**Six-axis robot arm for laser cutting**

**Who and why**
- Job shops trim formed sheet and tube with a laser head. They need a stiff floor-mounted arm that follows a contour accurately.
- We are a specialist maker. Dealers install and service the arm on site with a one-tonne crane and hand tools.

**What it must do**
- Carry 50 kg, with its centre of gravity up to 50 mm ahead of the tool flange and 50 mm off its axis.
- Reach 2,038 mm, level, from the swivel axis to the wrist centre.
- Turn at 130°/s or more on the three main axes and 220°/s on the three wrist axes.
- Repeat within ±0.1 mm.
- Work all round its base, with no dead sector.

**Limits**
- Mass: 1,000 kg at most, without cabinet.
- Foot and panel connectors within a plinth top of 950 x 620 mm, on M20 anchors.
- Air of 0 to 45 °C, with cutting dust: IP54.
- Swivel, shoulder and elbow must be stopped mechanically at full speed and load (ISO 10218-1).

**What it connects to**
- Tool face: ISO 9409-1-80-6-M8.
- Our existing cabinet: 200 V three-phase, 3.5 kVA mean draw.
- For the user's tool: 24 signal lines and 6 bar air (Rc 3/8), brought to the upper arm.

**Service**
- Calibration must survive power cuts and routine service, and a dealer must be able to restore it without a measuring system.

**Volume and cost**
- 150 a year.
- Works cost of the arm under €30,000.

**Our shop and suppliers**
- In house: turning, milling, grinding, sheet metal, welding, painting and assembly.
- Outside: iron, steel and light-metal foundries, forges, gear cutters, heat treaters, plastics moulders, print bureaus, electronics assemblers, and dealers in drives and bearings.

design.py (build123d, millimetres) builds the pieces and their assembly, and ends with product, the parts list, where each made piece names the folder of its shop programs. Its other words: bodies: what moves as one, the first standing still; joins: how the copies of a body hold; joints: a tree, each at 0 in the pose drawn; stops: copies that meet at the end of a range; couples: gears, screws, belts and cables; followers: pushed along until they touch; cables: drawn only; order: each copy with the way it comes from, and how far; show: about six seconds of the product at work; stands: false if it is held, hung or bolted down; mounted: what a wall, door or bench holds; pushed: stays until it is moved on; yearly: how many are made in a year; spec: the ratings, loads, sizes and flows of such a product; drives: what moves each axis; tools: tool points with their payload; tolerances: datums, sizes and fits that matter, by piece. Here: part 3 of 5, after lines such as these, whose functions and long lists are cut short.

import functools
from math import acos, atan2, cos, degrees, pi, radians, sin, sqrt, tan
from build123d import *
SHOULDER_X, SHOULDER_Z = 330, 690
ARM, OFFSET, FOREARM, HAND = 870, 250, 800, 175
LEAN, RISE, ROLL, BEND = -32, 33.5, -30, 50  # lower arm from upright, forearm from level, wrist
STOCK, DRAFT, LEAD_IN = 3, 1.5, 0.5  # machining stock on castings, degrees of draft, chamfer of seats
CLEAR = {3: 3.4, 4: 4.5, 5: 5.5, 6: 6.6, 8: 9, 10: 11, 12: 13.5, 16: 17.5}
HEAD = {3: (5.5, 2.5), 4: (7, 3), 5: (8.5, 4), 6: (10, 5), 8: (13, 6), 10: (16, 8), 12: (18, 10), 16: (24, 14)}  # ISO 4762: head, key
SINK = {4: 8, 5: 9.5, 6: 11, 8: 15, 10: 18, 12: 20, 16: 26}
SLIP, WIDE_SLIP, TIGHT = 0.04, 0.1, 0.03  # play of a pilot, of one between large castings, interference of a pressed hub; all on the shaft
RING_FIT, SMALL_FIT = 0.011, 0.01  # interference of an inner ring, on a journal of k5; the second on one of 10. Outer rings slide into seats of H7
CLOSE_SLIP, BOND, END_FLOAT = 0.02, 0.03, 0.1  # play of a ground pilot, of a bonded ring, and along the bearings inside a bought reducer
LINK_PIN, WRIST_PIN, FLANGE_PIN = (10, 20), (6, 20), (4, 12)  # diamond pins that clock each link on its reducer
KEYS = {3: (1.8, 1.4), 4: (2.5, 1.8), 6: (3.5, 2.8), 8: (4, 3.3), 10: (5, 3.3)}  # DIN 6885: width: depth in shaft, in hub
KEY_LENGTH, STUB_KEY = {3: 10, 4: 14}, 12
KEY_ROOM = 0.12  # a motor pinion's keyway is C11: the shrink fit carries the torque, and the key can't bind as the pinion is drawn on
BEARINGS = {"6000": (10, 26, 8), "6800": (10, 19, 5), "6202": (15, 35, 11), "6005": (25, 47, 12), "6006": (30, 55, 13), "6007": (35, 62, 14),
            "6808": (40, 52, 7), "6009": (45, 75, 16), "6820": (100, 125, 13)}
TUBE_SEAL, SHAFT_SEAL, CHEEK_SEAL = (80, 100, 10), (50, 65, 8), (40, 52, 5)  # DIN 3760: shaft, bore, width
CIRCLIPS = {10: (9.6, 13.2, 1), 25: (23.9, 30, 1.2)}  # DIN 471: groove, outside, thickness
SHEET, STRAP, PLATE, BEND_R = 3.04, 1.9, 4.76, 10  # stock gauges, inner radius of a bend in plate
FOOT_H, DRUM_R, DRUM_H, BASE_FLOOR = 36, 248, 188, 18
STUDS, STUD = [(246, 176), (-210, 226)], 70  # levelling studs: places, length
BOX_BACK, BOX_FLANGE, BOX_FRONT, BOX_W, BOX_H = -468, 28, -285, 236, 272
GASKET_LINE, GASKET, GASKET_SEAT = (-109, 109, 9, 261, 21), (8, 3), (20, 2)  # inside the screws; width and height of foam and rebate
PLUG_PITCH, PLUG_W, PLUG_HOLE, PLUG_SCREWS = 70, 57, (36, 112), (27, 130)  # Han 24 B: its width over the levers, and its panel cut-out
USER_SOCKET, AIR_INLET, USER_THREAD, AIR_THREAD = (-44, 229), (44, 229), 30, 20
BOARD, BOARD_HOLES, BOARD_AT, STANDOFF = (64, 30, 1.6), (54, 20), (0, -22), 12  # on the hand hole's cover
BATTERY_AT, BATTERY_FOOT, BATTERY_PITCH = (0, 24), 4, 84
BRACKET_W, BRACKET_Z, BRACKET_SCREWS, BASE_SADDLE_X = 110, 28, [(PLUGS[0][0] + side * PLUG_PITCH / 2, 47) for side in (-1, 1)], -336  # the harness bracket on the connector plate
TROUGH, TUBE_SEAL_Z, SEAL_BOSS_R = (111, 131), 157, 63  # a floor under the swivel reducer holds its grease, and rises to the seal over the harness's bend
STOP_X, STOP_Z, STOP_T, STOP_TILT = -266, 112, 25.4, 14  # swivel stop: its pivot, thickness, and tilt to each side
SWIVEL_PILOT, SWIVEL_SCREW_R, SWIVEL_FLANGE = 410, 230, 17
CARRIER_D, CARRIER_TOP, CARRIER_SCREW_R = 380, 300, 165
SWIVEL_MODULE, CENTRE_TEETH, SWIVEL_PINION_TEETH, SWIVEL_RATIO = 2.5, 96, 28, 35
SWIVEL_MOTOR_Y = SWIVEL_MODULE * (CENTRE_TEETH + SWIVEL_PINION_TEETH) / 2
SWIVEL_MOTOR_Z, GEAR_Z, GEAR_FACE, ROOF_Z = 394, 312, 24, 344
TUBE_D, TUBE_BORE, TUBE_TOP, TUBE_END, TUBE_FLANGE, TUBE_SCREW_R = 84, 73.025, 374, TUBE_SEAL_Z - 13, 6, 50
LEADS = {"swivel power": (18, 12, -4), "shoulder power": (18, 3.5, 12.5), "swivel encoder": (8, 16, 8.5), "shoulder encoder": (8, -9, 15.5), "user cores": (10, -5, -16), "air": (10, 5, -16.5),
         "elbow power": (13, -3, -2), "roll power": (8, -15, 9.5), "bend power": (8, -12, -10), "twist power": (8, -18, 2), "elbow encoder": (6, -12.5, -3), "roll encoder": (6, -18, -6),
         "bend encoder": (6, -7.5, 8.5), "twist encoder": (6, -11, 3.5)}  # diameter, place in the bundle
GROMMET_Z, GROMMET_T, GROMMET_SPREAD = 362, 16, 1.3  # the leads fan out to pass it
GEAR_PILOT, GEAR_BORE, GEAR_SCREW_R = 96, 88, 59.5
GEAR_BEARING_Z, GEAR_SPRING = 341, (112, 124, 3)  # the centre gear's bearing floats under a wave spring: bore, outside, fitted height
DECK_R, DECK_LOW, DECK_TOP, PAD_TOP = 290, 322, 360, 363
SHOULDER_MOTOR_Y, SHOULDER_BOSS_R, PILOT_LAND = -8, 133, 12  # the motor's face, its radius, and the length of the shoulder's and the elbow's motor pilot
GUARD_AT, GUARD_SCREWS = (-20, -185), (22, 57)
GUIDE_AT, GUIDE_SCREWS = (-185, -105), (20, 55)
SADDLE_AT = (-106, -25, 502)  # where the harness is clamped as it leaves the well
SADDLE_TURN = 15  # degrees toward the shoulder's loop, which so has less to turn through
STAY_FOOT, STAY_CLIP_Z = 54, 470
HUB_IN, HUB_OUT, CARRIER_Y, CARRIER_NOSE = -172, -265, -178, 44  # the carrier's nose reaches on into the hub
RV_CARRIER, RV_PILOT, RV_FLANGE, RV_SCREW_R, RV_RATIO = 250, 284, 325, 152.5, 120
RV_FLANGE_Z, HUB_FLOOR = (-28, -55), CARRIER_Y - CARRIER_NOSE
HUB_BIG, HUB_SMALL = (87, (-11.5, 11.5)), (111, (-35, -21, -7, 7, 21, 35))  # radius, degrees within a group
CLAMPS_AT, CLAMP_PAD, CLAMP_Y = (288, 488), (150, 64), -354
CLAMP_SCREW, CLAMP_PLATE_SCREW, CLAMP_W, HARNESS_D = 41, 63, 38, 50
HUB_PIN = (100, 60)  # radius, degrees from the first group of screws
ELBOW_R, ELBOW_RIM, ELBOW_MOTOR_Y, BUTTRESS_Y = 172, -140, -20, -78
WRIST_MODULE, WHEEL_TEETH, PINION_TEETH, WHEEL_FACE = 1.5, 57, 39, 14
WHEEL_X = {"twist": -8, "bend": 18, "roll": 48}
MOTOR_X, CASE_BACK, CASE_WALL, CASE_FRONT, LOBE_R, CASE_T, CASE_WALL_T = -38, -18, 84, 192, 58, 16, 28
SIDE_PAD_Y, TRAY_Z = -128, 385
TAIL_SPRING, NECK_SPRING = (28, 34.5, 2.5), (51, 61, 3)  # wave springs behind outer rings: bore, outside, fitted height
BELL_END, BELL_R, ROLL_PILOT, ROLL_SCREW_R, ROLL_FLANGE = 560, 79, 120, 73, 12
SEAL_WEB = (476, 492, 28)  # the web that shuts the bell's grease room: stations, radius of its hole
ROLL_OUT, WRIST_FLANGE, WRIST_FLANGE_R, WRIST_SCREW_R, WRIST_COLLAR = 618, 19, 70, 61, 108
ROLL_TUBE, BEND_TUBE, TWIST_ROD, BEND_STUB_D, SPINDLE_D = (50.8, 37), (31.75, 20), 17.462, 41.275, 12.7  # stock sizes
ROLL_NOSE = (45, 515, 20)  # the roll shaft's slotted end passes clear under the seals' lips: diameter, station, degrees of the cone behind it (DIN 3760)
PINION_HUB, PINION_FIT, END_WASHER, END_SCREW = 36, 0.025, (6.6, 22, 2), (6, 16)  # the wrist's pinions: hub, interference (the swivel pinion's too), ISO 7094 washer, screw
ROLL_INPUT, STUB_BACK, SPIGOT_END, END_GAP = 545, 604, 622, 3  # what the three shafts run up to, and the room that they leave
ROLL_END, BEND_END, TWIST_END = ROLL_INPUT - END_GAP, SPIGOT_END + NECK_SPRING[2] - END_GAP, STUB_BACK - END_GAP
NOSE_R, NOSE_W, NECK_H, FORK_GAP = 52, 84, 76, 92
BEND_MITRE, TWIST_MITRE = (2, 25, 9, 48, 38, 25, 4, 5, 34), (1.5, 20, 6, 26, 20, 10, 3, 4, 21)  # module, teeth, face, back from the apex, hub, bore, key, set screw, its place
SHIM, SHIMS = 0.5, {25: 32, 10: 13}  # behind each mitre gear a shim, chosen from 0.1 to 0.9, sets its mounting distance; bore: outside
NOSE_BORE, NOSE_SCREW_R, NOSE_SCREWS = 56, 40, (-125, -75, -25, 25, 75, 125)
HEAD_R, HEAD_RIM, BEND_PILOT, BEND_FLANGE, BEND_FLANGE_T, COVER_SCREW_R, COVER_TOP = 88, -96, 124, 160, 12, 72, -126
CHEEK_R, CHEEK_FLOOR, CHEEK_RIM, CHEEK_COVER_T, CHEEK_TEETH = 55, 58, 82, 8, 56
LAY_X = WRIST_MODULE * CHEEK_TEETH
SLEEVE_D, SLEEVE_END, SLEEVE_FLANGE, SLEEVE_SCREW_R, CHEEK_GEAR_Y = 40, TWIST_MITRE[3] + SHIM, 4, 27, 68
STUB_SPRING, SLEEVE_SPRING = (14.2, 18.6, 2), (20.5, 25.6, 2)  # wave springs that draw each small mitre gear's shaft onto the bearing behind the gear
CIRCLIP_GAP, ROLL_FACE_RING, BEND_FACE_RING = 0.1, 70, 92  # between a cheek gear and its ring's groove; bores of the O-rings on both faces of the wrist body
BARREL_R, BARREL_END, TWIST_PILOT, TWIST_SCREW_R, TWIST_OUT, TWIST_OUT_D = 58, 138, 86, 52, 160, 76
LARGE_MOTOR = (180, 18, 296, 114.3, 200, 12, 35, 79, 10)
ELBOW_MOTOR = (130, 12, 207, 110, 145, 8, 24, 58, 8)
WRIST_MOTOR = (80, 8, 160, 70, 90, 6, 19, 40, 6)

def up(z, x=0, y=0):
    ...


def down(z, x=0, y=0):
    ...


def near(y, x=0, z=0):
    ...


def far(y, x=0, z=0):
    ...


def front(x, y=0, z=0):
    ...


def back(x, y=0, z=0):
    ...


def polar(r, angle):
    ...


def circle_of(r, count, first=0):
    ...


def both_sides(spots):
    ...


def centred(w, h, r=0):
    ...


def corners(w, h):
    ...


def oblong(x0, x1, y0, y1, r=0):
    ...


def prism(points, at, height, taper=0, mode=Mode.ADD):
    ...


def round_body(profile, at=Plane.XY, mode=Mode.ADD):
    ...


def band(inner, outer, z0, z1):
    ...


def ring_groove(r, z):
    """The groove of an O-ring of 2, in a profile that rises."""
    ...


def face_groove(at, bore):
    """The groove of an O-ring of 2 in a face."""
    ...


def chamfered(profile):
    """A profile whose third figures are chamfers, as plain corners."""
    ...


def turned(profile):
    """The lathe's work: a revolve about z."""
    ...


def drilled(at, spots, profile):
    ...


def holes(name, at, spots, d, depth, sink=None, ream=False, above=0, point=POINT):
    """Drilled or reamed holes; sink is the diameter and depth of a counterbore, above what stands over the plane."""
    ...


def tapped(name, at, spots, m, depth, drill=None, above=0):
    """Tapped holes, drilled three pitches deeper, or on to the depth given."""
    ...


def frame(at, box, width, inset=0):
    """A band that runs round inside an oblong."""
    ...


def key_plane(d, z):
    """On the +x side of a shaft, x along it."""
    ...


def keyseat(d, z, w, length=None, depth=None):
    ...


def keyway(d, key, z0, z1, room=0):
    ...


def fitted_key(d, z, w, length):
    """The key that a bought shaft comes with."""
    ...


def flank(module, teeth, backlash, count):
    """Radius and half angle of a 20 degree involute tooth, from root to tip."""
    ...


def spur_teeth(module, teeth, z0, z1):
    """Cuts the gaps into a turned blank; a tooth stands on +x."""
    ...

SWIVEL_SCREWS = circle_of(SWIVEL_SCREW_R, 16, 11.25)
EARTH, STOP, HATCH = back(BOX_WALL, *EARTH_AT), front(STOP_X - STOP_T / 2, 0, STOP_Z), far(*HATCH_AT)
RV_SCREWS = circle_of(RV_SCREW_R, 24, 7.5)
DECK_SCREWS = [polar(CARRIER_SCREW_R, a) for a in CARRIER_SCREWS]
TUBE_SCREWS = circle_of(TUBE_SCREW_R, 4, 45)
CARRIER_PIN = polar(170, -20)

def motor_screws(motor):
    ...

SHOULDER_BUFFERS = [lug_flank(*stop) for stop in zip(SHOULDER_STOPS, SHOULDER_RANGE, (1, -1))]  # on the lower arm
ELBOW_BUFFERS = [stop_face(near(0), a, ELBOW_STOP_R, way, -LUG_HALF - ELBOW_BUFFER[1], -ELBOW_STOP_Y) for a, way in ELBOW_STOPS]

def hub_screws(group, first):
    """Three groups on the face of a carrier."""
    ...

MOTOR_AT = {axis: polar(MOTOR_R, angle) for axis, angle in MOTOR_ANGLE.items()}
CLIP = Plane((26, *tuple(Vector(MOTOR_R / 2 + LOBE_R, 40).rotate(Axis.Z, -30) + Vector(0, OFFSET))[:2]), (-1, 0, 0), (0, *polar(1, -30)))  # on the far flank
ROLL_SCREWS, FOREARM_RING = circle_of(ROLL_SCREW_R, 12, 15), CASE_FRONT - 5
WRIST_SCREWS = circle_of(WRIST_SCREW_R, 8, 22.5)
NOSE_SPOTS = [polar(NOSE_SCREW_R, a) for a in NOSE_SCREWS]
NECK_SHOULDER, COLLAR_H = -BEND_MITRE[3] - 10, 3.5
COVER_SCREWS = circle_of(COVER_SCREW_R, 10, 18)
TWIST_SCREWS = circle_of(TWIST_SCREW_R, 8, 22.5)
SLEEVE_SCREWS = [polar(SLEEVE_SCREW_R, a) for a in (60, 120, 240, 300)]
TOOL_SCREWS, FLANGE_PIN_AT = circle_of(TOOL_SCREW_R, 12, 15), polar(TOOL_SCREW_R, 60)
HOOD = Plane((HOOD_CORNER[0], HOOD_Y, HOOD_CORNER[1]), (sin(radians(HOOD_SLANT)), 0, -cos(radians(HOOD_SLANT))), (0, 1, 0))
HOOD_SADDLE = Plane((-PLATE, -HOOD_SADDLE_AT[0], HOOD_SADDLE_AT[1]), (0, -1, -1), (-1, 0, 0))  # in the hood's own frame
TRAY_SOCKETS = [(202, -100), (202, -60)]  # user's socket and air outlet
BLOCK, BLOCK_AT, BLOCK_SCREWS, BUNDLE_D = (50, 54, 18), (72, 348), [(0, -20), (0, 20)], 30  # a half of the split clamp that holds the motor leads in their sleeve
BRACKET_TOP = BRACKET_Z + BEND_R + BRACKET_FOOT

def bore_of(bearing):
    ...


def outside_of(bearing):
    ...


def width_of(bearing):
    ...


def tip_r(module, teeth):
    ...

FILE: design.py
TUBE_RINGS = (TUBE_SEAL_Z + 16, TUBE_TOP - 12)  # in the reducer's carrier, in the turret


def make_cable_tube():
    r, track = (TUBE_D - SLIP) / 2, TUBE_SEAL[0] / 2
    with BuildPart() as tube:
        turned([(TUBE_BORE / 2, TUBE_END, 1.5), (track - 1, TUBE_END), (track, TUBE_END + 3), (track, TUBE_SEAL_Z + 2), (r, TUBE_SEAL_Z + 5), *[p for z in TUBE_RINGS for p in ring_groove(r, z)], (r, TUBE_TOP), (58, TUBE_TOP, LEAD_IN),
                (58, TUBE_TOP + TUBE_FLANGE, LEAD_IN), (TUBE_BORE / 2, TUBE_TOP + TUBE_FLANGE, 2)])
        holes("flange screws", up(TUBE_TOP + TUBE_FLANGE), TUBE_SCREWS, CLEAR[5], 7)
    return tube.part


GEAR_SCREWS = circle_of(GEAR_SCREW_R, 6)
GEAR_SEAT = GEAR_Z - 2


def make_centre_gear():
    tip, top, pilot, journal = tip_r(SWIVEL_MODULE, CENTRE_TEETH), GEAR_Z + GEAR_FACE, (GEAR_PILOT - SLIP) / 2, (bore_of("6820") + RING_FIT) / 2
    end = GEAR_BEARING_Z + width_of("6820") - 0.5
    with BuildPart() as gear:
        turned([(GEAR_BORE / 2, GEAR_SEAT - 6, LEAD_IN), (pilot, GEAR_SEAT - 6, LEAD_IN), (pilot, GEAR_SEAT), (68, GEAR_SEAT), (68, GEAR_Z), (tip, GEAR_Z, LEAD_IN), (tip, top, LEAD_IN),
                (53, top), (53, GEAR_BEARING_Z), (journal, GEAR_BEARING_Z), (journal, end, LEAD_IN), (GEAR_BORE / 2, end, LEAD_IN)])
        spur_teeth(SWIVEL_MODULE, CENTRE_TEETH, GEAR_Z, top)
        holes("screws", up(top), GEAR_SCREWS, CLEAR[6], top - GEAR_SEAT + 1, (SINK[6], 7))
    return gear.part


def set_screw_plane(r, z):
    """On the +y side of a hub, a quarter turn from its key."""
    return Plane((0, r, z), (0, 0, 1), (0, 1, 0))


def motor_pinion(module, teeth, motor, hub, start, z0, z1, shaft_end, set_at=None):
    """A pinion shrunk and keyed on a motor's shaft; past the shaft's end its bore opens out, for the broach and the end washer."""
    tip, d, key = tip_r(module, teeth), motor[6], motor[8]
    way, bore = 1 if z0 > start else -1, (d - PINION_FIT) / 2
    inside = [(d / 2 + 3.5, z1, LEAD_IN), (d / 2 + 3.5, shaft_end), (bore, shaft_end)] if way * (z1 - shaft_end) > 0 and key < 10 else [(bore, z1, LEAD_IN)]
    with BuildPart() as pinion:
        turned([(bore, start, LEAD_IN), (hub / 2, start, LEAD_IN), (hub / 2, z0), (tip, z0, LEAD_IN), (tip, z1, LEAD_IN), *inside])
        spur_teeth(module, teeth, min(z0, z1), max(z0, z1))
        keyway(d, key, *sorted((start, inside[-1][1])), KEY_ROOM)
        if set_at:
            tapped("set screw", set_screw_plane(hub / 2, set_at), [(0, 0)], 8, (hub - d) / 2 + 3.5, (hub - d) / 2 + 6.5)
    return pinion.part


SWIVEL_SET = (29, 361)  # radius of the hub, place of its set screw
WRIST_SHAFT_END = MOTOR_X + WRIST_MOTOR[7]


def make_swivel_pinion():
    """Put on warm like the wrist's pinions; a set screw keeps it in its place."""
    return motor_pinion(SWIVEL_MODULE, SWIVEL_PINION_TEETH, LARGE_MOTOR, 2 * SWIVEL_SET[0], SWIVEL_MOTOR_Z - 16, GEAR_Z + GEAR_FACE + 2, GEAR_Z - 2, SWIVEL_MOTOR_Z - LARGE_MOTOR[7], set_at=SWIVEL_SET[1])


def wrist_pinion(axis):
    """Warmed to 130 C, which takes up the interference, and drawn onto its shaft by the shaft's centre thread, which spares the motor's bearings; screw and washer then stay, and keep it on."""
    return motor_pinion(WRIST_MODULE, PINION_TEETH, WRIST_MOTOR, PINION_HUB, MOTOR_X + 8, WHEEL_X[axis] - 1, WHEEL_X[axis] + WHEEL_FACE + 1, WRIST_SHAFT_END)


def make_roll_pinion():
    return wrist_pinion("roll")


def make_bend_pinion():
    return wrist_pinion("bend")


def make_twist_pinion():
    return wrist_pinion("twist")


def hub_wheel(teeth, z0, face, end, d, hub, boss, key, bearing=None, tail=0):
    """A wheel keyed on its shaft. Its boss bears on an inner ring; its back may carry the next shaft's bearing, or a second boss."""
    tip, floor = tip_r(WRIST_MODULE, teeth), z0 + width_of(bearing) if bearing else z0 - tail
    recess = [(d / 2, floor), *[(outside_of(bearing) / 2, *z) for z in ((floor,), (z0, LEAD_IN))]] if bearing else [(d / 2, floor, LEAD_IN)]
    recess += [(boss / 2, floor), (boss / 2, z0)] if tail else []
    with BuildPart() as wheel:
        turned([*recess, (tip, z0, LEAD_IN), (tip, z0 + face, LEAD_IN), (hub / 2, z0 + face), (hub / 2, end - 2, LEAD_IN), (boss / 2, end - 2), (boss / 2, end), (d / 2, end, LEAD_IN)])
        spur_teeth(WRIST_MODULE, teeth, z0, z0 + face)
        keyway(d, key, floor, end)
    return wheel.part


def make_roll_wheel():
    return hub_wheel(WHEEL_TEETH, WHEEL_X["roll"], WHEEL_FACE, CASE_WALL, bore_of("6009"), 68, 54, 4, "6006")


def make_bend_wheel():
    return hub_wheel(WHEEL_TEETH, WHEEL_X["bend"], WHEEL_FACE, WHEEL_X["roll"], bore_of("6006"), 48, 37.5, 4, "6202")


def make_twist_wheel():
    return hub_wheel(WHEEL_TEETH, WHEEL_X["twist"], WHEEL_FACE, WHEEL_X["bend"], bore_of("6202"), 30, 21, 4, tail=WHEEL_X["twist"] - CASE_BACK)


CHEEK_FACE = 10
CHEEK_GEAR_END = CHEEK_GEAR_Y + CHEEK_FACE
CHEEK_SEAT = bore_of("6000") - CLOSE_SLIP  # a cheek gear covers its sleeve's screws, so it slides on and off its key by hand, in the built wrist


def make_cheek_gear():
    """z inward from its outer face."""
    return hub_wheel(CHEEK_TEETH, 0, CHEEK_FACE, CHEEK_GEAR_END - CHEEK_FLOOR - SLEEVE_FLANGE, bore_of("6000"), 24, 15, 3)


WHEEL_KEY = {"twist": 5, "bend": 39, "roll": 73}  # stations of the wheels' keys
SOCKET = 20  # depth of the shafts' keyed sockets


def drive_shaft(outside, bore, start, seat_d, shoulder, end, socket, wheel_key, key, sealed=False):
    """Turned only at its ends: a seat for wheel and bearing behind, in front a socket whose slot has a wide mouth to find its key.
    A sealed shaft is ground all along, and has its slot in a thinner nose, so that the lips ride up a cone and meet no edge."""
    r, inner = (seat_d + RING_FIT) / 2, [(bore / 2, end - SOCKET - 1), (bore / 2, start, LEAD_IN if bore else 0)]
    nose, neck, angle = ROLL_NOSE if sealed else (outside, 0, 0)
    cone = [(outside / 2, neck - (outside - nose) / 2 / tan(radians(angle))), (nose / 2, neck)] if sealed else []
    with BuildPart() as shaft:
        turned([(r, start, LEAD_IN), (r, shoulder), (outside / 2, shoulder), *cone, (nose / 2, end, LEAD_IN), (socket / 2, end, LEAD_IN), (socket / 2, end - SOCKET - 1), *inner])
        keyseat(seat_d, wheel_key, 4)
        keyseat(nose, end - 6, key + SLIP, 26, (nose - socket) / 2 + 1)  # D10: the key slides in
        keyseat(nose, end + 3, key + 4, 14, (nose - socket) / 2 + 2)
        if sealed:
            round_body(band(SHAFT_SEAL[0], outside + 1, shoulder, neck), mode=Mode.SUBTRACT)
    return shaft.part


ROLL_SHOULDER = CASE_WALL + width_of("6009")
SHAFT_SEALS = (ROLL_SHOULDER + 1, SEAL_WEB[1] - SHAFT_SEAL[2])
ROLL_HARD = (SHAFT_SEALS[0], SEAL_WEB[1] + 6)  # from one seal's track to the other's the skin has 55 HRC


def make_roll_shaft():
    return drive_shaft(*ROLL_TUBE, WHEEL_X["roll"] + width_of("6006") + 1, bore_of("6009"), ROLL_SHOULDER, ROLL_END, 40, WHEEL_KEY["roll"], 4, sealed=True)


def make_bend_shaft():
    return drive_shaft(*BEND_TUBE, WHEEL_X["bend"] + width_of("6202") + 1, bore_of("6006"), WHEEL_X["roll"] + width_of("6006"), BEND_END, BEND_MITRE[5], WHEEL_KEY["bend"], 4)


def make_twist_shaft():
    return drive_shaft(TWIST_ROD, 0, CASE_BACK - width_of("6202"), bore_of("6202"), WHEEL_X["bend"] + width_of("6202"), TWIST_END, TWIST_MITRE[5], WHEEL_KEY["twist"], 3)


STUB_FRONT, BEND_HUB = FOREARM - TWIST_MITRE[3] - SHIM, FOREARM - BEND_MITRE[3] - SHIM
NECK_BEARINGS = (SPIGOT_END + NECK_SPRING[2], FOREARM + NECK_SHOULDER - width_of("6007"))
STUB_BEARINGS = (STUB_BACK, STUB_FRONT - width_of("6800"))
STUB_SPRING_SEAT = STUB_BACK + width_of("6800") + STUB_SPRING[2]
BEND_STUB_KEYS = (STUB_SPRING_SEAT + STUB_KEY / 2, BEND_HUB + 9)
TWIST_STUB_KEYS = (TWIST_END - 10, STUB_FRONT + 7.5)


def make_bend_stub():
    """The hollow shaft of the bend's mitre pinion; the twist stub runs inside it."""
    nose, journal, small = BEND_MITRE[5] / 2, (bore_of("6007") + RING_FIT) / 2, outside_of("6800") / 2
    a, b = NECK_BEARINGS
    with BuildPart() as stub:
        turned([(small, STUB_BACK, 0.3), (nose - SLIP / 2, STUB_BACK, LEAD_IN), (nose - SLIP / 2, a), (journal, a, LEAD_IN), (journal, a + width_of("6007")), (BEND_STUB_D / 2, a + width_of("6007")),
                (BEND_STUB_D / 2, b), (journal, b), (journal, BEND_HUB, LEAD_IN), (nose - CLOSE_SLIP / 2, BEND_HUB), (nose - CLOSE_SLIP / 2, STUB_FRONT, LEAD_IN), (small, STUB_FRONT, 0.3),
                (small, STUB_BEARINGS[1]), (8, STUB_BEARINGS[1]), (8, STUB_SPRING_SEAT), (small, STUB_SPRING_SEAT)])
        for z in BEND_STUB_KEYS:
            keyseat(2 * nose, z, 4, STUB_KEY)
    return stub.part


def spindle(start, first, second, end, keys, slip=0, ring=None):
    """A shaft of 10 with a collar between its two bearings and a key at each end; slip is the length that slides into a socket, ring the place of a DIN 471 groove in a cheek gear's seat."""
    r, free, (floor, _, t) = (bore_of("6000") + SMALL_FIT) / 2, (bore_of("6000") - SLIP) / 2, CIRCLIPS[10]
    rear = [(free, start, LEAD_IN), (free, start + slip - 1), (r, start + slip)] if slip else [(r, start, LEAD_IN)]
    land, step = CHEEK_SEAT / 2, second + width_of("6000")
    fore = [(r, step - LEAD_IN), (land, step), (land, ring), (floor / 2, ring), (floor / 2, ring + t + 0.1), (land, ring + t + 0.1), (land, end, LEAD_IN)] if ring else [(r, end, LEAD_IN)]
    with BuildPart() as shaft:
        turned([(0, start), *rear, (r, first), (SPINDLE_D / 2, first), (SPINDLE_D / 2, second), (r, second), *fore, (0, end)])
        for z in keys:
            keyseat(bore_of("6000"), z, 3)
    return shaft.part


def make_twist_stub():
    return spindle(TWIST_END - SOCKET + 2, STUB_BEARINGS[0] + width_of("6800"), STUB_BEARINGS[1], FOREARM - 12, TWIST_STUB_KEYS, SOCKET)


SLEEVE_TOP = CHEEK_FLOOR + SLEEVE_FLANGE
SLEEVE_BEARINGS = (SLEEVE_END, SLEEVE_TOP - width_of("6000"))
SLEEVE_SPRING_SEAT, CIRCLIP_Y = SLEEVE_BEARINGS[1] - SLEEVE_SPRING[2], CHEEK_GEAR_END + CIRCLIP_GAP
CROSS_KEYS = (TWIST_MITRE[3] - 7, CHEEK_GEAR_END - 8)


def make_cross_shaft():
    """z outward from the apex of its mitre pair."""
    return spindle(12, SLEEVE_END + width_of("6000"), SLEEVE_BEARINGS[1], CHEEK_GEAR_END + 3, CROSS_KEYS, ring=CIRCLIP_Y)


def make_bearing_sleeve():
    """Carries a cross shaft. The one on the bend axis is also the journal of the far cheek."""
    r, inner, w = (SLEEVE_D - CLOSE_SLIP) / 2, outside_of("6000") / 2, width_of("6000")
    with BuildPart() as sleeve:
        turned([(inner, SLEEVE_END, LEAD_IN), (r, SLEEVE_END, LEAD_IN), (r, CHEEK_FLOOR), (33, CHEEK_FLOOR, LEAD_IN), (33, SLEEVE_TOP, LEAD_IN), (inner, SLEEVE_TOP, LEAD_IN),
                (inner, SLEEVE_SPRING_SEAT), (11, SLEEVE_SPRING_SEAT), (11, SLEEVE_END + w), (inner, SLEEVE_END + w)])
        holes("flange screws", up(SLEEVE_TOP), SLEEVE_SCREWS, CLEAR[4], SLEEVE_FLANGE + 1)
    return sleeve.part


def make_battery_board():
    with BuildPart() as board:
        prism(oblong(-BOARD[0] / 2, BOARD[0] / 2, -BOARD[1] / 2, BOARD[1] / 2), Plane.XY, BOARD[2])
        with Locations(*corners(*BOARD_HOLES)):
            Cylinder(1.6, 3 * BOARD[2], mode=Mode.SUBTRACT)
    return board.part


# ================================================================ bought parts, to their outer sizes
def plain(profile):
    with BuildPart() as part:
        round_body(profile)
    return part.part


def blind(at, spots, d, depth, sink=None):
    mouth = [(d / 2, -sink[1]), (sink[0] / 2, -sink[1]), (sink[0] / 2, 0)] if sink else [(d / 2, 0)]
    drilled(at, spots, [(0, -depth), (d / 2, -depth), *mouth, (0, 0)])


def hexagon(across):
    return circle_of(across / sqrt(3), 6)


@functools.cache
def cap_screw(m, length):
    with BuildPart() as screw:
        round_body(chamfered([(0, -length), (m / 2, -length, min(0.6, m * 0.12)), (m / 2, 0), (HEAD[m][0] / 2, 0), (HEAD[m][0] / 2, m, m / 10), (0, m)]))
        prism(hexagon(HEAD[m][1]), up(0.45 * m), m, mode=Mode.SUBTRACT)
    return screw.part


def set_screw(m, length):
    with BuildPart() as screw:
        round_body(chamfered([(0, -length), (m / 2, -length, m * 0.12), (m / 2, 0), (0, 0)]))
        prism(hexagon(m / 2), down(0), m / 2, mode=Mode.SUBTRACT)
    return screw.part


def nut(d, across, height):
    with BuildPart() as part:
        prism(hexagon(across), Plane.XY, height)
        round_body(band(0, d, 0, height), mode=Mode.SUBTRACT)
    return part.part


def lock_nut():
    """ISO 7040 M6."""
    with BuildPart() as part:
        add(nut(6, 10, 5.2))
        round_body(chamfered([(3, 5.2), (4.7, 5.2), (4.7, 7, 0.7), (3, 7)]))
    return part.part


def circlip(d):
    groove, outside, t = CIRCLIPS[d]
    with BuildPart() as ring:
        round_body(band(groove, outside, 0, t))
        prism(oblong(0, outside, -0.06 * d, 0.06 * d), Plane.XY, t, mode=Mode.SUBTRACT)
    return ring.part

def diamond_pin(d, length):
    """The upper half is its tight shank; the lower stands out, and keeps only two lands, on y."""
    head, shank, half = (d - CLOSE_SLIP) / 2, (d + TIGHT) / 2, length / 2
    with BuildPart() as pin:
        round_body(chamfered([(0, 0), (head, 0, d / 10), (head, half), (shank, half + 0.5), (shank, length, d / 10), (0, length)]))
        for side in (-1, 1):
            prism([(side * x * d, y * d) for x, y in ((0.13, -0.53), (0.7, -0.53), (0.7, 0.53), (0.13, 0.53), (0.37, 0))], Plane.XY, half, mode=Mode.SUBTRACT)
    return pin.part


def lip_seal(d, bore, width):
    """Open toward the grease, at z = 0; the lip is drawn free, 0.2 into its shaft."""
    r, rim = d / 2, bore / 2 + 0.05
    return plain([(rim, 0), (rim, width), (r + 1, width), (r - 0.2, 2), (r + 1, 0.5), (r + 2.5, 0.5), (r + 2.5, width - 1.5), (rim - 1.5, width - 1.5), (rim - 1.5, 0)])


def wave_spring(bore, outside, height):
    """Four waves, drawn 0.2 higher than it sits."""
    t, step = min(0.5, round(outside / 70, 1)), (bore + outside) / 8
    crests = [Vector(k * step, 0, (height + 0.2 - t) * (k % 2)) for k in range(-3, 4)]
    with BuildPart() as spring:
        waves = [Edge.make_spline([a + lift, b + lift], [Vector(1, 0, 0)] * 2) for lift in (Vector(0, 0, 0), Vector(0, 0, t)) for a, b in zip(crests, crests[1:])]
        ends = [Edge.make_line(p, p + Vector(0, 0, t)) for p in (crests[0], crests[-1])]
        extrude(Face(Wire(waves + ends)), outside, dir=(0, 1, 0), both=True)
        round_body(band(bore, outside, -1, height + 1), mode=Mode.INTERSECT)
    return spring.part


def shim(d):
    return plain(band(d + 0.1, SHIMS[d], 0, SHIM))


def grease_plug(m):
    with BuildPart() as plug:
        round_body(band(0, m, -m, 0))
        prism(hexagon(m + 4), Plane.XY, m / 2 + 1)
    return plug.part


def o_ring(bore, cord):
    with BuildPart() as ring:
        Torus((bore + cord) / 2, cord / 2)
    return ring.part


def parallel_key(w, length):
    with BuildPart() as key:
        prism(oblong(-length / 2 + 0.02, length / 2 - 0.02, -w / 2, w / 2, w / 2 - 0.01), up(-KEYS[w][0]), w)
    return key.part


def ring_of(bearing, which):
    """The inner ring with its groove, the outer ring with the balls that run in it, or the ball cage."""
    d, outside, w = BEARINGS[bearing]
    r, (a, b), caged = d / 2 + 0.16 * (outside - d), (0.3 * w, 0.7 * w), bearing == "6800"
    groove = [(r, a), (r - 0.6, a), (r - 0.6, b), (r, b)]
    balls = [(r + 0.1, b - 0.05), (r - 0.5, b - 0.05), (r - 0.5, a + 0.05), (r + 0.1, a + 0.05)]
    track = [(r + 0.2, w - 0.95), (r + 1.4, w - 0.95), (r + 1.4, 0.95), (r + 0.2, 0.95)]
    with BuildPart() as ring:
        round_body(chamfered({"inner": [(d / 2, 0, 0.3), (r, 0), *groove, (r, w), (d / 2, w, 0.3)], "cage": [(r + 0.1, 1), (r + 1.3, 1), (r + 1.3, w - 1), (r + 0.1, w - 1), *balls],
                              "outer": [(r + 0.2, 0), (outside / 2, 0, 0.3), (outside / 2, w, 0.3), (r + 0.2, w), *(track if caged else balls)]}[which]))
    return ring.part


def race(inner, outer, z0, z1):
    """A main bearing inside a reducer: both rings with the balls between them."""
    with BuildPart() as bearing:
        round_body(band(inner, inner + 11, z0, z1))
        round_body(band(outer - 11, outer, z0, z1))
        with Locations((0, 0, (z0 + z1) / 2)):
            Torus((inner + outer) / 4, (outer - inner) / 4 - 2)
    return bearing.part


def mitre_set_screw(mitre):
    """Where the end of a mitre gear's set screw lies, and its length."""
    length = mitre[7] + 1
    return set_screw_plane(mitre[5] / 2 + length, -mitre[8]), length


def mitre_gear(module, teeth, face, behind, hub, d, key, m, set_at):
    """A 45 degree bevel gear with its apex at the origin, the teeth by Tredgold's rule; one stands on +x."""
    cone, side = module * teeth / sqrt(2), flank(module, teeth * sqrt(2), 0.08 * module, 3)
    heel = [Vector(q * cos(a), q * sin(a), q - module * teeth) for k in range(teeth) for way, points in ((-1, side), (1, side[::-1]))
            for r, t in points for q, a in [(r / sqrt(2), 2 * pi * k / teeth + way * t * sqrt(2))]]
    toe, cap = 1 - face / cone, Vector(0, 0, heel[0].Z)
    facets = [f for a, b in zip(heel, heel[1:] + heel[:1]) for f in ((a, b, b * toe, a * toe), (b, a, cap * 1.01), (a * toe, b * toe, cap * toe * 1.01))]
    with BuildPart() as gear:
        add(Solid(Shell([Face(Wire.make_polygon(f)) for f in facets])).fix())
        round_body([(0, -behind), (d / 2 + 2, -behind), (hub / 2, 1 - behind), (hub / 2, cap.Z + 1), (0, cap.Z + 1)])
        round_body(band(0, d, -behind, 0), mode=Mode.SUBTRACT)
        keyway(d, key, -behind, 0)
        blind(set_screw_plane(hub / 2, -set_at), [(0, 0)], m, hub / 2)
    return gear.part


def motor_flats(motor):
    return motor[4] / 2 - HEAD[motor[5]][0] / 2 - 1.5


def octagon(motor):
    return [(*polar(motor_flats(motor) / cos(pi / 8), 22.5 + 45 * k), motor[0] / 16) for k in range(8)]


def motor_plugs(motor):
    """Where the leads leave the power plug and the encoder plug."""
    flats, length = motor_flats(motor), motor[2]
    return Vector(0, flats + 44, -0.42 * length), Vector(0, 0.8 * flats + 30, -0.92 * length)


def motor_stator(motor):
    """Flange face at z = 0, shaft along +z, plugs on +y."""
    side, t, length, pilot, _, m, shaft, _, _ = motor
    plug = motor_plugs(motor)[0]
    with BuildPart() as stator:
        prism(oblong(-side / 2, side / 2, -side / 2, side / 2, side / 12), down(0), t)
        round_body(band(0, pilot - CLOSE_SLIP, 0, 3))
        prism(octagon(motor), down(-t), 0.64 * length - t)
        prism(oblong(-17, 17, plug.Z - 17, plug.Z + 17, 4), near(plug.Y - 36), 12)
        round_body(chamfered([(0, -38), (14, -38), (14, -20), (11, -20), (11, 0, 2), (0, 0)]), far(plug.Y, 0, plug.Z))
        blind(up(0), motor_screws(motor), CLEAR[m], t)
        round_body(band(0, shaft + 0.4, -length, 3), mode=Mode.SUBTRACT)
        round_body(band(0, 0.54 * side + 1.5, -0.56 * length, -0.12 * length), mode=Mode.SUBTRACT)
        for z in motor_bearings(motor):
            round_body(band(0, shaft + 12.4, z - 0.2, z + 5.2), mode=Mode.SUBTRACT)
    return stator.part


def motor_bearings(motor):
    return -0.12 * motor[2] + 6, -0.56 * motor[2] - 10


def motor_brake(motor):
    length = motor[2]
    with BuildPart() as brake:
        prism(octagon(motor), down(-0.64 * length), 0.2 * length)
        round_body(band(0, motor[6] + 0.4, -length, 0), mode=Mode.SUBTRACT)
        round_body(band(0, 0.64 * motor[0] + 2, -0.72 * length - 0.5, -0.68 * length + 0.5), mode=Mode.SUBTRACT)
    return brake.part


def motor_encoder(motor):
    length, r, plug = motor[2], 0.8 * motor_flats(motor), motor_plugs(motor)[1]
    with BuildPart() as encoder:
        round_body([(0, -length), (r, -length, 5), (r + 3, -0.84 * length), (0, -0.84 * length)])
        round_body(chamfered([(0, -36), (10, -36), (10, -16), (8, -16), (8, 0, 2), (0, 0)]), far(plug.Y, 0, plug.Z))
        round_body(band(0, motor[6] + 0.4, -0.92 * length - 1, 0), mode=Mode.SUBTRACT)
    return encoder.part


def motor_rotor(motor):
    side, _, length, _, _, _, shaft, out, key = motor
    with BuildPart() as rotor:
        round_body(chamfered([(0, -0.92 * length), (shaft / 2, -0.92 * length), (shaft / 2, out, 1), (0, out)]))
        round_body(band(0, 0.54 * side, -0.56 * length + 0.5, -0.12 * length - 0.5))
        round_body(band(0, 0.64 * side, -0.72 * length, -0.68 * length))  # brake disc
        fitted_key(shaft, 0.62 * out, key, 0.6 * out)
        blind(up(out), [(0, 0)], 8 if shaft > 20 else 6, 19)  # centre thread
    return rotor.part


def swivel_case():
    pilot = (SWIVEL_PILOT - WIDE_SLIP) / 2
    with BuildPart() as case:
        round_body([(180, 138), (196, 138), (196, 168), (pilot, 168), (pilot, 175), (pilot - 2.4, 175), (pilot - 2.4, 179.2), (pilot, 179.2), (pilot, DRUM_H), (DRUM_R - 1, DRUM_H),
                    (DRUM_R - 1, DRUM_H + SWIVEL_FLANGE, 3), (232, DRUM_H + SWIVEL_FLANGE), (232, 226), (229, 229), (229, 246, 3), (214, 250), (214, 282, 2), (199, 282), (199, 268),
                    (191, 268), (191, 262), (180, 262), (180, 235), (161, 235), (161, 165), (180, 165)])
        blind(up(260), SWIVEL_SCREWS, CLEAR[16], 260 - DRUM_H, (30, 260 - DRUM_H - SWIVEL_FLANGE))
    return case.part


def swivel_carrier():
    top, bore = (CARRIER_D - WIDE_SLIP) / 2, TUBE_D / 2
    with BuildPart() as carrier:
        round_body([(bore, TUBE_RINGS[0] - 10), (68, TUBE_RINGS[0] - 10), (68, 136), (160, 136), (160, 263), (top, 263), (top, CARRIER_TOP), (154, CARRIER_TOP), (154, CARRIER_TOP - 2.3), (149.8, CARRIER_TOP - 2.3), (149.8, CARRIER_TOP),
                    (68, CARRIER_TOP), (68, TUBE_RINGS[0] + 10), (bore + 1.5, TUBE_RINGS[0] + 10), (bore, TUBE_RINGS[0] + 7.5)])
        blind(up(CARRIER_TOP), [CARRIER_PIN], LINK_PIN[0], LINK_PIN[1] / 2)
        blind(up(CARRIER_TOP), DECK_SCREWS, 16, 34)
    return carrier.part


def swivel_input():
    with BuildPart() as sleeve:
        round_body([(GEAR_BORE / 2, TUBE_RINGS[0] + 11), (67.5, TUBE_RINGS[0] + 11), (67.5, GEAR_SEAT), (GEAR_PILOT / 2, GEAR_SEAT), (GEAR_PILOT / 2, GEAR_SEAT - 7), (GEAR_BORE / 2, GEAR_SEAT - 7)])
        blind(up(GEAR_SEAT), GEAR_SCREWS, 6, 15)
    return sleeve.part


def main_case():
    """z toward the lower arm."""
    (a, b), pilot = RV_FLANGE_Z, (RV_PILOT - CLOSE_SLIP) / 2
    with BuildPart() as case:
        round_body([(133, -10), (139, -10), (139, a), (RV_FLANGE / 2, a), (RV_FLANGE / 2, b), (pilot, b), (pilot, -63), (pilot - 2.4, -63), (pilot - 2.4, -67.2), (pilot, -67.2), (pilot, -75),
                    (134, -77), (134, -120), (126, -120), (126, -98), (109, -98), (109, -52), (126, -52), (126, -21), (133, -21)])
        blind(up(a), RV_SCREWS, CLEAR[12], a - b)
    return case.part


CARRIER_HUB_PIN = polar(HUB_PIN[0], 90 + HUB_PIN[1])


def main_carrier():
    """The first group of screws lies on +y."""
    r = (RV_CARRIER - WIDE_SLIP) / 2
    with BuildPart() as carrier:
        z = CARRIER_NOSE
        round_body([(28.5, -6), (70, -6), (70, z), (72.3, z), (72.3, z - 1.9), (75.9, z - 1.9), (75.9, z), (r - 0.5, z), (r, z - 0.5), (r, -31), (108, -31), (108, -120), (28.5, -120)])
        blind(up(z), hub_screws(HUB_BIG, 90), 16, 36)
        blind(up(z), hub_screws(HUB_SMALL, 90), 12, 28)
        blind(up(z), [CARRIER_HUB_PIN], LINK_PIN[0], LINK_PIN[1] / 2)
    return carrier.part


INPUT_FLOORS = [CARRIER_Y - y + motor[7] for y, motor in ((SHOULDER_MOTOR_Y, LARGE_MOTOR), (ELBOW_MOTOR_Y, ELBOW_MOTOR))]


def main_input(motor, floor):
    """Keyed on the motor's shaft, and drawn against its end by a screw."""
    with BuildPart() as gear:
        round_body([(8, -8), (28, -8), (28, -150), (motor[6] / 2, -150), (motor[6] / 2, floor), (CLEAR[8] / 2, floor), (CLEAR[8] / 2, floor + 10), (8, floor + 10)])
        keyway(motor[6], motor[8], -150, floor)
    return gear.part


def roll_case():
    flange = BELL_END + ROLL_FLANGE
    with BuildPart() as case:
        pilot = (ROLL_PILOT - SLIP) / 2
        round_body([(30.5, 547), (pilot, 547), (pilot, 551), (pilot - 1.6, 551), (pilot - 1.6, 553.8), (pilot, 553.8), (pilot, BELL_END), (BELL_R - 1, BELL_END), (BELL_R - 1, flange), (66, flange), (66, 589.9),
                    (54.1, 589.9), (54.1, 586.1), (62.5, 586.1), (62.5, 567.9), (54.1, 567.9), (54.1, 564), (36, 564), (36, 551), (30.5, 551)])
        blind(up(flange), ROLL_SCREWS, CLEAR[5], ROLL_FLANGE)
    return case.part


def roll_output():
    with BuildPart() as output:
        spigot = (outside_of("6007") - SLIP) / 2
        round_body([(36, 565), (54, 565), (54, 568), (62, 568), (62, 586), (54, 586), (54, 590), (68, 590), (68, ROLL_OUT), (spigot, ROLL_OUT), (spigot, SPIGOT_END), (25, SPIGOT_END), (25, 591), (36, 591)])
        face_groove(up(ROLL_OUT), ROLL_FACE_RING)
        blind(up(ROLL_OUT), WRIST_SCREWS, 6, 15)
        blind(up(ROLL_OUT), [(0, WRIST_SCREW_R)], WRIST_PIN[0], WRIST_PIN[1] / 2 + 1)
    return output.part


def roll_input():
    with BuildPart() as shaft:
        round_body([(16.5, ROLL_INPUT - SOCKET), (20 - SLIP / 2, ROLL_INPUT - SOCKET), (20 - SLIP / 2, ROLL_INPUT), (30, ROLL_INPUT), (30, 551.2), (35.5, 551.2), (35.5, 590.8), (16.5, 590.8)])
        fitted_key(40, ROLL_INPUT - 11, 4, 14)
    return shaft.part


BEND_SEAT, BEND_TOP = -HEAD_RIM + 0.3 - BEND_FLANGE_T, 106
INPUT_BEARINGS = (BEND_MITRE[3] + SHIM, BEND_TOP - width_of("6005"))  # the bend reducer's input runs on these, in its carrier


def bend_case():
    """z outward from the wrist centre."""
    with BuildPart() as case:
        pilot, top = (BEND_PILOT - SLIP) / 2, BEND_SEAT + BEND_FLANGE_T
        round_body([(50.5, 47), (pilot, 47), (pilot, 76), (pilot - 1.6, 76), (pilot - 1.6, 78.8), (pilot, 78.8), (pilot, BEND_SEAT), (BEND_FLANGE / 2, BEND_SEAT), (BEND_FLANGE / 2, top), (pilot, top),
                    (pilot, top + 3.5), (55, top + 3.5), (55, BEND_TOP + 11.5), (13, BEND_TOP + 11.5), (13, BEND_TOP + 8.5), (50.5, BEND_TOP + 8.5)])
        blind(up(top), COVER_SCREWS, CLEAR[6], BEND_FLANGE_T)
        blind(up(BEND_TOP + 12), [polar(NOSE_SCREW_R, a + BEND) for a in NOSE_SCREWS], SINK[8], 4)
    return case.part


def bend_carrier():
    with BuildPart() as carrier:
        spigot, face, bore = (NOSE_BORE - SLIP) / 2, NOSE_W / 2, outside_of("6005") / 2
        fore, aft = INPUT_BEARINGS[0] + width_of("6005"), INPUT_BEARINGS[1] - END_FLOAT
        round_body([(bore, face - 4), (spigot, face - 4), (spigot, face), (50, face), (50, BEND_TOP), (bore, BEND_TOP), (bore, aft), (bore - 2.5, aft), (bore - 2.5, fore), (bore, fore)])
        face_groove(down(face), BEND_FACE_RING)  # outside the screws
        blind(up(BEND_TOP), NOSE_SPOTS, CLEAR[8], BEND_TOP - face)
    return carrier.part


INPUT_KEYS = {4: BEND_MITRE[3] - 9, 3: TWIST_MITRE[3] - 7}  # width: from the apex


def input_shaft(mitre, start, *steps):
    """A reducer's input, with the keyway for its mitre gear; z from the apex, and the steps of its profile behind the gear."""
    with BuildPart() as shaft:
        round_body([(0, start), (mitre[5] / 2, start), *steps, (0, steps[-1][1])])
        keyseat(mitre[5], INPUT_KEYS[mitre[6]], mitre[6], STUB_KEY if mitre is BEND_MITRE else None)
    return shaft.part


def bend_input():
    r, (groove, _, t), (fore, aft) = bore_of("6005") / 2, CIRCLIPS[25], (INPUT_BEARINGS[0] + width_of("6005"), INPUT_BEARINGS[1])
    return input_shaft(BEND_MITRE, 22, (r, fore), (15, fore), (15, aft), (r, aft), (r, BEND_TOP), (groove / 2, BEND_TOP), (groove / 2, BEND_TOP + t), (r, BEND_TOP + t), (r, BEND_TOP + 11))


def twist_input():
    return input_shaft(TWIST_MITRE, 12, (TWIST_MITRE[5] / 2, SLEEVE_END), (8, SLEEVE_END), (8, 58))


def twist_case():
    with BuildPart() as case:
        pilot = (TWIST_PILOT - SLIP) / 2
        round_body([(8.5, 118), (pilot, 118), (pilot, 128), (pilot - 1.6, 128), (pilot - 1.6, 130.8), (pilot, 130.8), (pilot, BARREL_END), (BARREL_R, BARREL_END), (BARREL_R, BARREL_END + 12, 1.5), (46, BARREL_END + 12),
                    (46, 156), (38.1, 156), (38.1, 150.1), (43.5, 150.1), (43.5, 141.9), (38.1, 141.9), (38.1, 124), (8.5, 124)])
        blind(up(BARREL_END + 12), TWIST_SCREWS, CLEAR[5], 12)
    return case.part


def twist_output():
    with BuildPart() as output:
        r = (TWIST_OUT_D - SLIP) / 2
        round_body([(8.5, 125), (r, 125), (r, 142), (43, 142), (43, 150), (r, 150), (r, TWIST_OUT), (0, TWIST_OUT), (0, 143), (8.5, 143)])
        blind(up(TWIST_OUT), TOOL_SCREWS, 5, 11)
        blind(up(TWIST_OUT), [FLANGE_PIN_AT], FLANGE_PIN[0], FLANGE_PIN[1] / 2 + 1)
    return output.part


def buffer(d, height, stud, length):
    """Urethane, bonded to the plate of its stud; there is no steel behind the face that is struck."""
    return plain([(0, -length), (stud / 2, -length), (stud / 2, 0), (d / 2, 0), (d / 2, height, d / 12), (0, height)])


def main_socket():
    """A bulkhead housing with its insert, and a locking lever round each end, which is worked from above or below; z outward from the plate."""
    with BuildPart() as socket:
        prism(centred(PLUG_W, 160, 6), up(9), 16)
        for gap in (centred(PLUG_W - 6, 154, 3), centred(2 * PLUG_W, 52)):
            prism(gap, up(9), 16, mode=Mode.SUBTRACT)
        for y in (-36, 36):
            round_body(band(0, 8, 1 - PLUG_W / 2, PLUG_W / 2 - 1), front(0, y, 17))
        prism(oblong(-21.5, 21.5, -70, 70, 4), Plane.XY, 4)
        prism(oblong(-21, 21, -59, 59, 4), up(4), 24)
        prism(oblong(-17, 17, -55, 55, 3), down(0), 22)
        prism(oblong(-18, 18, -56, 56, 3), down(28), 14, mode=Mode.SUBTRACT)
        blind(up(4), corners(*PLUG_SCREWS), CLEAR[4], 4)
    return socket.part


BULKHEAD, AIR_PORT = 18, (16.66, 1.337, 11)  # length of the panel threads; Rc 3/8: diameter, pitch, depth


def user_socket():
    r = USER_THREAD / 2
    with BuildPart() as socket:
        round_body([(0, -BULKHEAD), (r, -BULKHEAD), (r, 0), (r - 1, 4), (r - 1, 14, 1), (10, 14), (10, 3), (0, 3)])
        prism(hexagon(USER_THREAD + 6), Plane.XY, 3)
    return socket.part


def air_fitting():
    """Rc 3/8 outside the panel, a push-in collet for the hose behind it."""
    with BuildPart() as fitting:
        round_body(band(0, AIR_THREAD, -BULKHEAD, 0))
        prism(hexagon(24), Plane.XY, 14)
        round_body([(0, -BULKHEAD), (5, -BULKHEAD), (5, -2), (4, -2), (4, 14 - AIR_PORT[2]), (AIR_PORT[0] / 2, 14 - AIR_PORT[2]), (AIR_PORT[0] / 2, 14), (0, 14)], mode=Mode.SUBTRACT)
    return fitting.part


def foam_gasket(line):
    """Free height; the plate squeezes it by a third as it seats on the casting."""
    with BuildPart() as gasket:
        extrude(frame(up(-GASKET_SEAT[1]), line, GASKET[0], 0.5), GASKET[1], dir=(0, 0, 1))
    return gasket.part


def in_grommet(lead):
    _, a, b = LEADS[lead]
    return -GROMMET_SPREAD * a, GROMMET_SPREAD * b


def tube_grommet():
    """Closes the cable tube round the leads and lines its mouth; the rib is drawn free, 1 into the bore."""
    r, low, top = TUBE_BORE / 2, GROMMET_Z - GROMMET_T / 2, TUBE_TOP + TUBE_FLANGE
    with BuildPart() as grommet:
        round_body([(0, low), (r - 1, low), (r + 1, low + 5), (r + 1, low + 11), (r, low + 14), (r, top - 2), (r + 2, top), (r - 3, top), (r - 4, low + GROMMET_T), (0, low + GROMMET_T)])
        for lead, (d, _, _) in LEADS.items():
            blind(up(low + GROMMET_T), [in_grommet(lead)], d, GROMMET_T)
    return grommet.part


LUG_T, CLIP_T = 2.5, 2
SMALL_CLIP, LARGE_CLIP = (21, 9, 4.3, 19), (36, 15, 6.4, 28)  # DIN 3016: loop, width, hole, its distance from the loop


def earth_lug():
    """A ring on its toothed washer; the barrel points along -y."""
    with BuildPart() as lug:
        round_body(band(6.4, 12, 0, LUG_T))
        prism(oblong(-3, 3, -20, -5), Plane.XY, LUG_T)
        round_body(band(0, 7, 9, 22), near(0, 0, 3.5))
    return lug.part


def p_clip(loop, width, hole, x):
    with BuildPart() as clip:
        prism(oblong(-width / 2, x + 2, -width / 2, width / 2), Plane.XY, CLIP_T)
        round_body(band(loop, loop + 2 * CLIP_T - 1, -width / 2, width / 2), near(0, x, loop / 2 + CLIP_T - 0.2))
        blind(up(CLIP_T), [(0, 0)], hole, CLIP_T)
    return clip.part


def battery_pack():
    with BuildPart() as pack:
        prism(centred(98, 28, 4), Plane.XY, BATTERY_FOOT)
        prism(centred(68, 28, 5), up(BATTERY_FOOT), 19)
        blind(up(BATTERY_FOOT), [(side * BATTERY_PITCH / 2, 0) for side in (-1, 1)], CLEAR[4], BATTERY_FOOT)
    return pack.part


def cable_tie():
    with BuildPart() as tie:
        round_body(band(HARNESS_D, HARNESS_D + 2.6, -2.4, 2.4))
        prism(oblong(HARNESS_D / 2 + 0.5, HARNESS_D / 2 + 6, -4, 4, 1), up(-4), 8)
    return tie.part


def clamp_half():
    """The two close on a bore that is 2 under the sleeve; z from the joint between them."""
    with BuildPart() as half:
        prism(oblong(-BLOCK[0] / 2, BLOCK[0] / 2, -BLOCK[1] / 2, BLOCK[1] / 2, 4), Plane.XY, BLOCK[2])
        round_body(band(0, BUNDLE_D - 2, -BLOCK[0], BLOCK[0]), front(0), Mode.SUBTRACT)
        blind(up(BLOCK[2]), BLOCK_SCREWS, CLEAR[4], BLOCK[2], (SINK[4], 6))
    return half.part


# ================================================================ frames of the links, in the pose as drawn
WORLD = Location()
SHOULDER = Pos(SHOULDER_X, 0, SHOULDER_Z) * Rot(0, LEAN, 0)
ELBOW = SHOULDER * Pos(0, 0, ARM) * Rot(0, -LEAN - RISE, 0)
FORE = ELBOW * Pos(0, 0, OFFSET)
WRIST = FORE * Rot(ROLL, 0, 0) * Pos(FOREARM, 0, 0)
HAND_AT = WRIST * Rot(0, BEND, 0)


def on(frame, plane):
    return frame * plane.location


def point(place, x=0, y=0, z=0):
    return (place * Pos(x, y, z)).position


def way(place, x=0, y=0, z=1):
    return point(place, x, y, z) - point(place)


def spots_on(place, spots, z=0):
    return [place * Pos(x, y, z) for x, y in spots]


def pinned(place, spot, pin, upper=False):
    """A diamond pin in a joint face, its lands across the radius. Its tight shank stands in the piece under the face, or in the upper one."""
    return place * Pos(*spot) * Rot(0, 0, degrees(atan2(spot[1], spot[0]))) * (WORLD if upper else FLIP) * Pos(0, 0, -pin[1] / 2)


def bearing_of(place, direction):
    """The angle of a direction about the place's z."""
    return degrees(atan2(direction.dot(way(place, 0, 1, 0)), direction.dot(way(place, 1, 0, 0))))


def spur_mate(place, teeth, mate, mate_teeth):
    """The place, turned so that its gear meshes with the mate's."""
    between, hand = point(mate) - point(place), way(place).dot(way(mate))
    return place * Rot(0, 0, bearing_of(place, between) - 180 / teeth + hand * bearing_of(mate, -between) * mate_teeth / teeth)


def mitre_mate(place, teeth, mate):
    return place * Rot(0, 0, bearing_of(place, -way(mate)) - 180 / teeth + bearing_of(mate, -way(place)))


FLIP = Rot(180, 0, 0)
REAR, COVER = on(WORLD, back(BOX_BACK)), on(WORLD, HATCH)
BOARD_PLACE = COVER * Pos(*BOARD_AT, PLATE - STANDOFF) * FLIP
SWIVEL_MOTOR = on(WORLD, down(SWIVEL_MOTOR_Z, 0, SWIVEL_MOTOR_Y)) * Rot(0, 0, 90)
SWIVEL_PINION = spur_mate(Pos(0, SWIVEL_MOTOR_Y), SWIVEL_PINION_TEETH, WORLD, CENTRE_TEETH)
SHOULDER_CASE, SHOULDER_CARRIER = on(WORLD, near(CARRIER_Y, SHOULDER_X, SHOULDER_Z)), on(SHOULDER, near(CARRIER_Y))
SHOULDER_MOTOR = on(WORLD, near(SHOULDER_MOTOR_Y, SHOULDER_X, SHOULDER_Z)) * Rot(0, 0, 90)
ELBOW_CASE, ELBOW_CARRIER = on(ELBOW, near(CARRIER_Y)), on(SHOULDER, near(CARRIER_Y, 0, ARM)) * Rot(0, 0, 180)
ELBOW_MOTOR_AT = on(ELBOW, near(ELBOW_MOTOR_Y)) * Rot(0, 0, 180)
LINE, ROLLED = on(FORE, front(0)), on(FORE * Rot(ROLL, 0, 0), front(0))  # z is the station along the forearm
WRIST_MOTORS = {axis: LINE * Pos(*MOTOR_AT[axis], MOTOR_X) * Rot(0, 0, 180 * (axis == "roll")) for axis in MOTOR_AT}
PINIONS = {axis: spur_mate(LINE * Pos(*MOTOR_AT[axis]), PINION_TEETH, LINE, WHEEL_TEETH) for axis in MOTOR_AT}
APEX = LINE * Pos(0, 0, FOREARM)
BEND_GEAR = mitre_mate(on(WRIST, far(0)), BEND_MITRE[1], APEX)
CROSS = mitre_mate(on(HAND_AT, near(0)), TWIST_MITRE[1], APEX)
LAY = spur_mate(on(HAND_AT, near(0, LAY_X)), CHEEK_TEETH, CROSS, CHEEK_TEETH)
TWIST_GEAR = mitre_mate(on(HAND_AT, back(LAY_X)), TWIST_MITRE[1], LAY)
NOSE, HEAD_SIDE, BARREL = on(WRIST, near(0)), on(HAND_AT, near(0)), on(HAND_AT, front(0))
SLEEVES = [on(HAND_AT, far(0, x)) for x in (0, LAY_X)]
BEND_COVER, CHEEK_COVER, TOOL = HEAD_SIDE * Pos(0, 0, BEND_SEAT + BEND_FLANGE_T), on(HAND_AT, far(CHEEK_RIM)), BARREL * Pos(0, 0, TWIST_OUT)
GUARD, GUIDE = Pos(*GUARD_AT, PAD_TOP) * Rot(0, 0, -90), Pos(*GUIDE_AT, PAD_TOP) * Rot(0, 0, 180)
STAY, SADDLE = Pos(0, 0, TUBE_TOP + TUBE_FLANGE) * Rot(0, 0, 180), Pos(SADDLE_AT) * Rot(0, 0, 90 + SADDLE_TURN)
BRACKET = Plane((BOX_BACK, 0, BRACKET_TOP), (0, 0, -1), (1, 0, 0)).location
BASE_SADDLE, ELBOW_SADDLE, LEAD_CLIP = Pos(BASE_SADDLE_X, 0, BRACKET_Z) * Rot(0, 0, -90), on(on(ELBOW, HOOD), HOOD_SADDLE), on(ELBOW, CLIP)
ROCKER = on(WORLD, STOP) * Rot(0, 0, -STOP_TILT)
STAY_CLIP = on(WORLD, front(-STAY_FOOT - BEND_R, 0, STAY_CLIP_Z))
SIDE, TRAY_FLOOR = on(ELBOW, near(SIDE_PAD_Y)), on(ELBOW, up(TRAY_Z))
LEAD_CLAMP = SIDE * Pos(*BLOCK_AT, PLATE + BLOCK[2])
PADS = [on(SHOULDER, near(CLAMP_Y, 0, s)) for s in CLAMPS_AT]
BUFFERS = [on(SHOULDER, p) for p in SHOULDER_BUFFERS] + [on(ELBOW, p) for p in ELBOW_BUFFERS]
USER_SOCKETS = [REAR * Pos(*USER_SOCKET, PLATE), TRAY_FLOOR * Pos(*TRAY_SOCKETS[0], SHEET)]
AIR_FITTINGS = [REAR * Pos(*AIR_INLET, PLATE), TRAY_FLOOR * Pos(*TRAY_SOCKETS[1], SHEET)]
PANELS = (PLATE, SHEET)
STUD_PLACES = spots_on(WORLD, both_sides(STUDS), FOOT_H - 2)
STUB_KEYS = [on(LINE, key_plane(BEND_MITRE[5], z)) for z in BEND_STUB_KEYS] + [on(BEND_GEAR * FLIP, key_plane(BEND_MITRE[5], INPUT_KEYS[4]))]
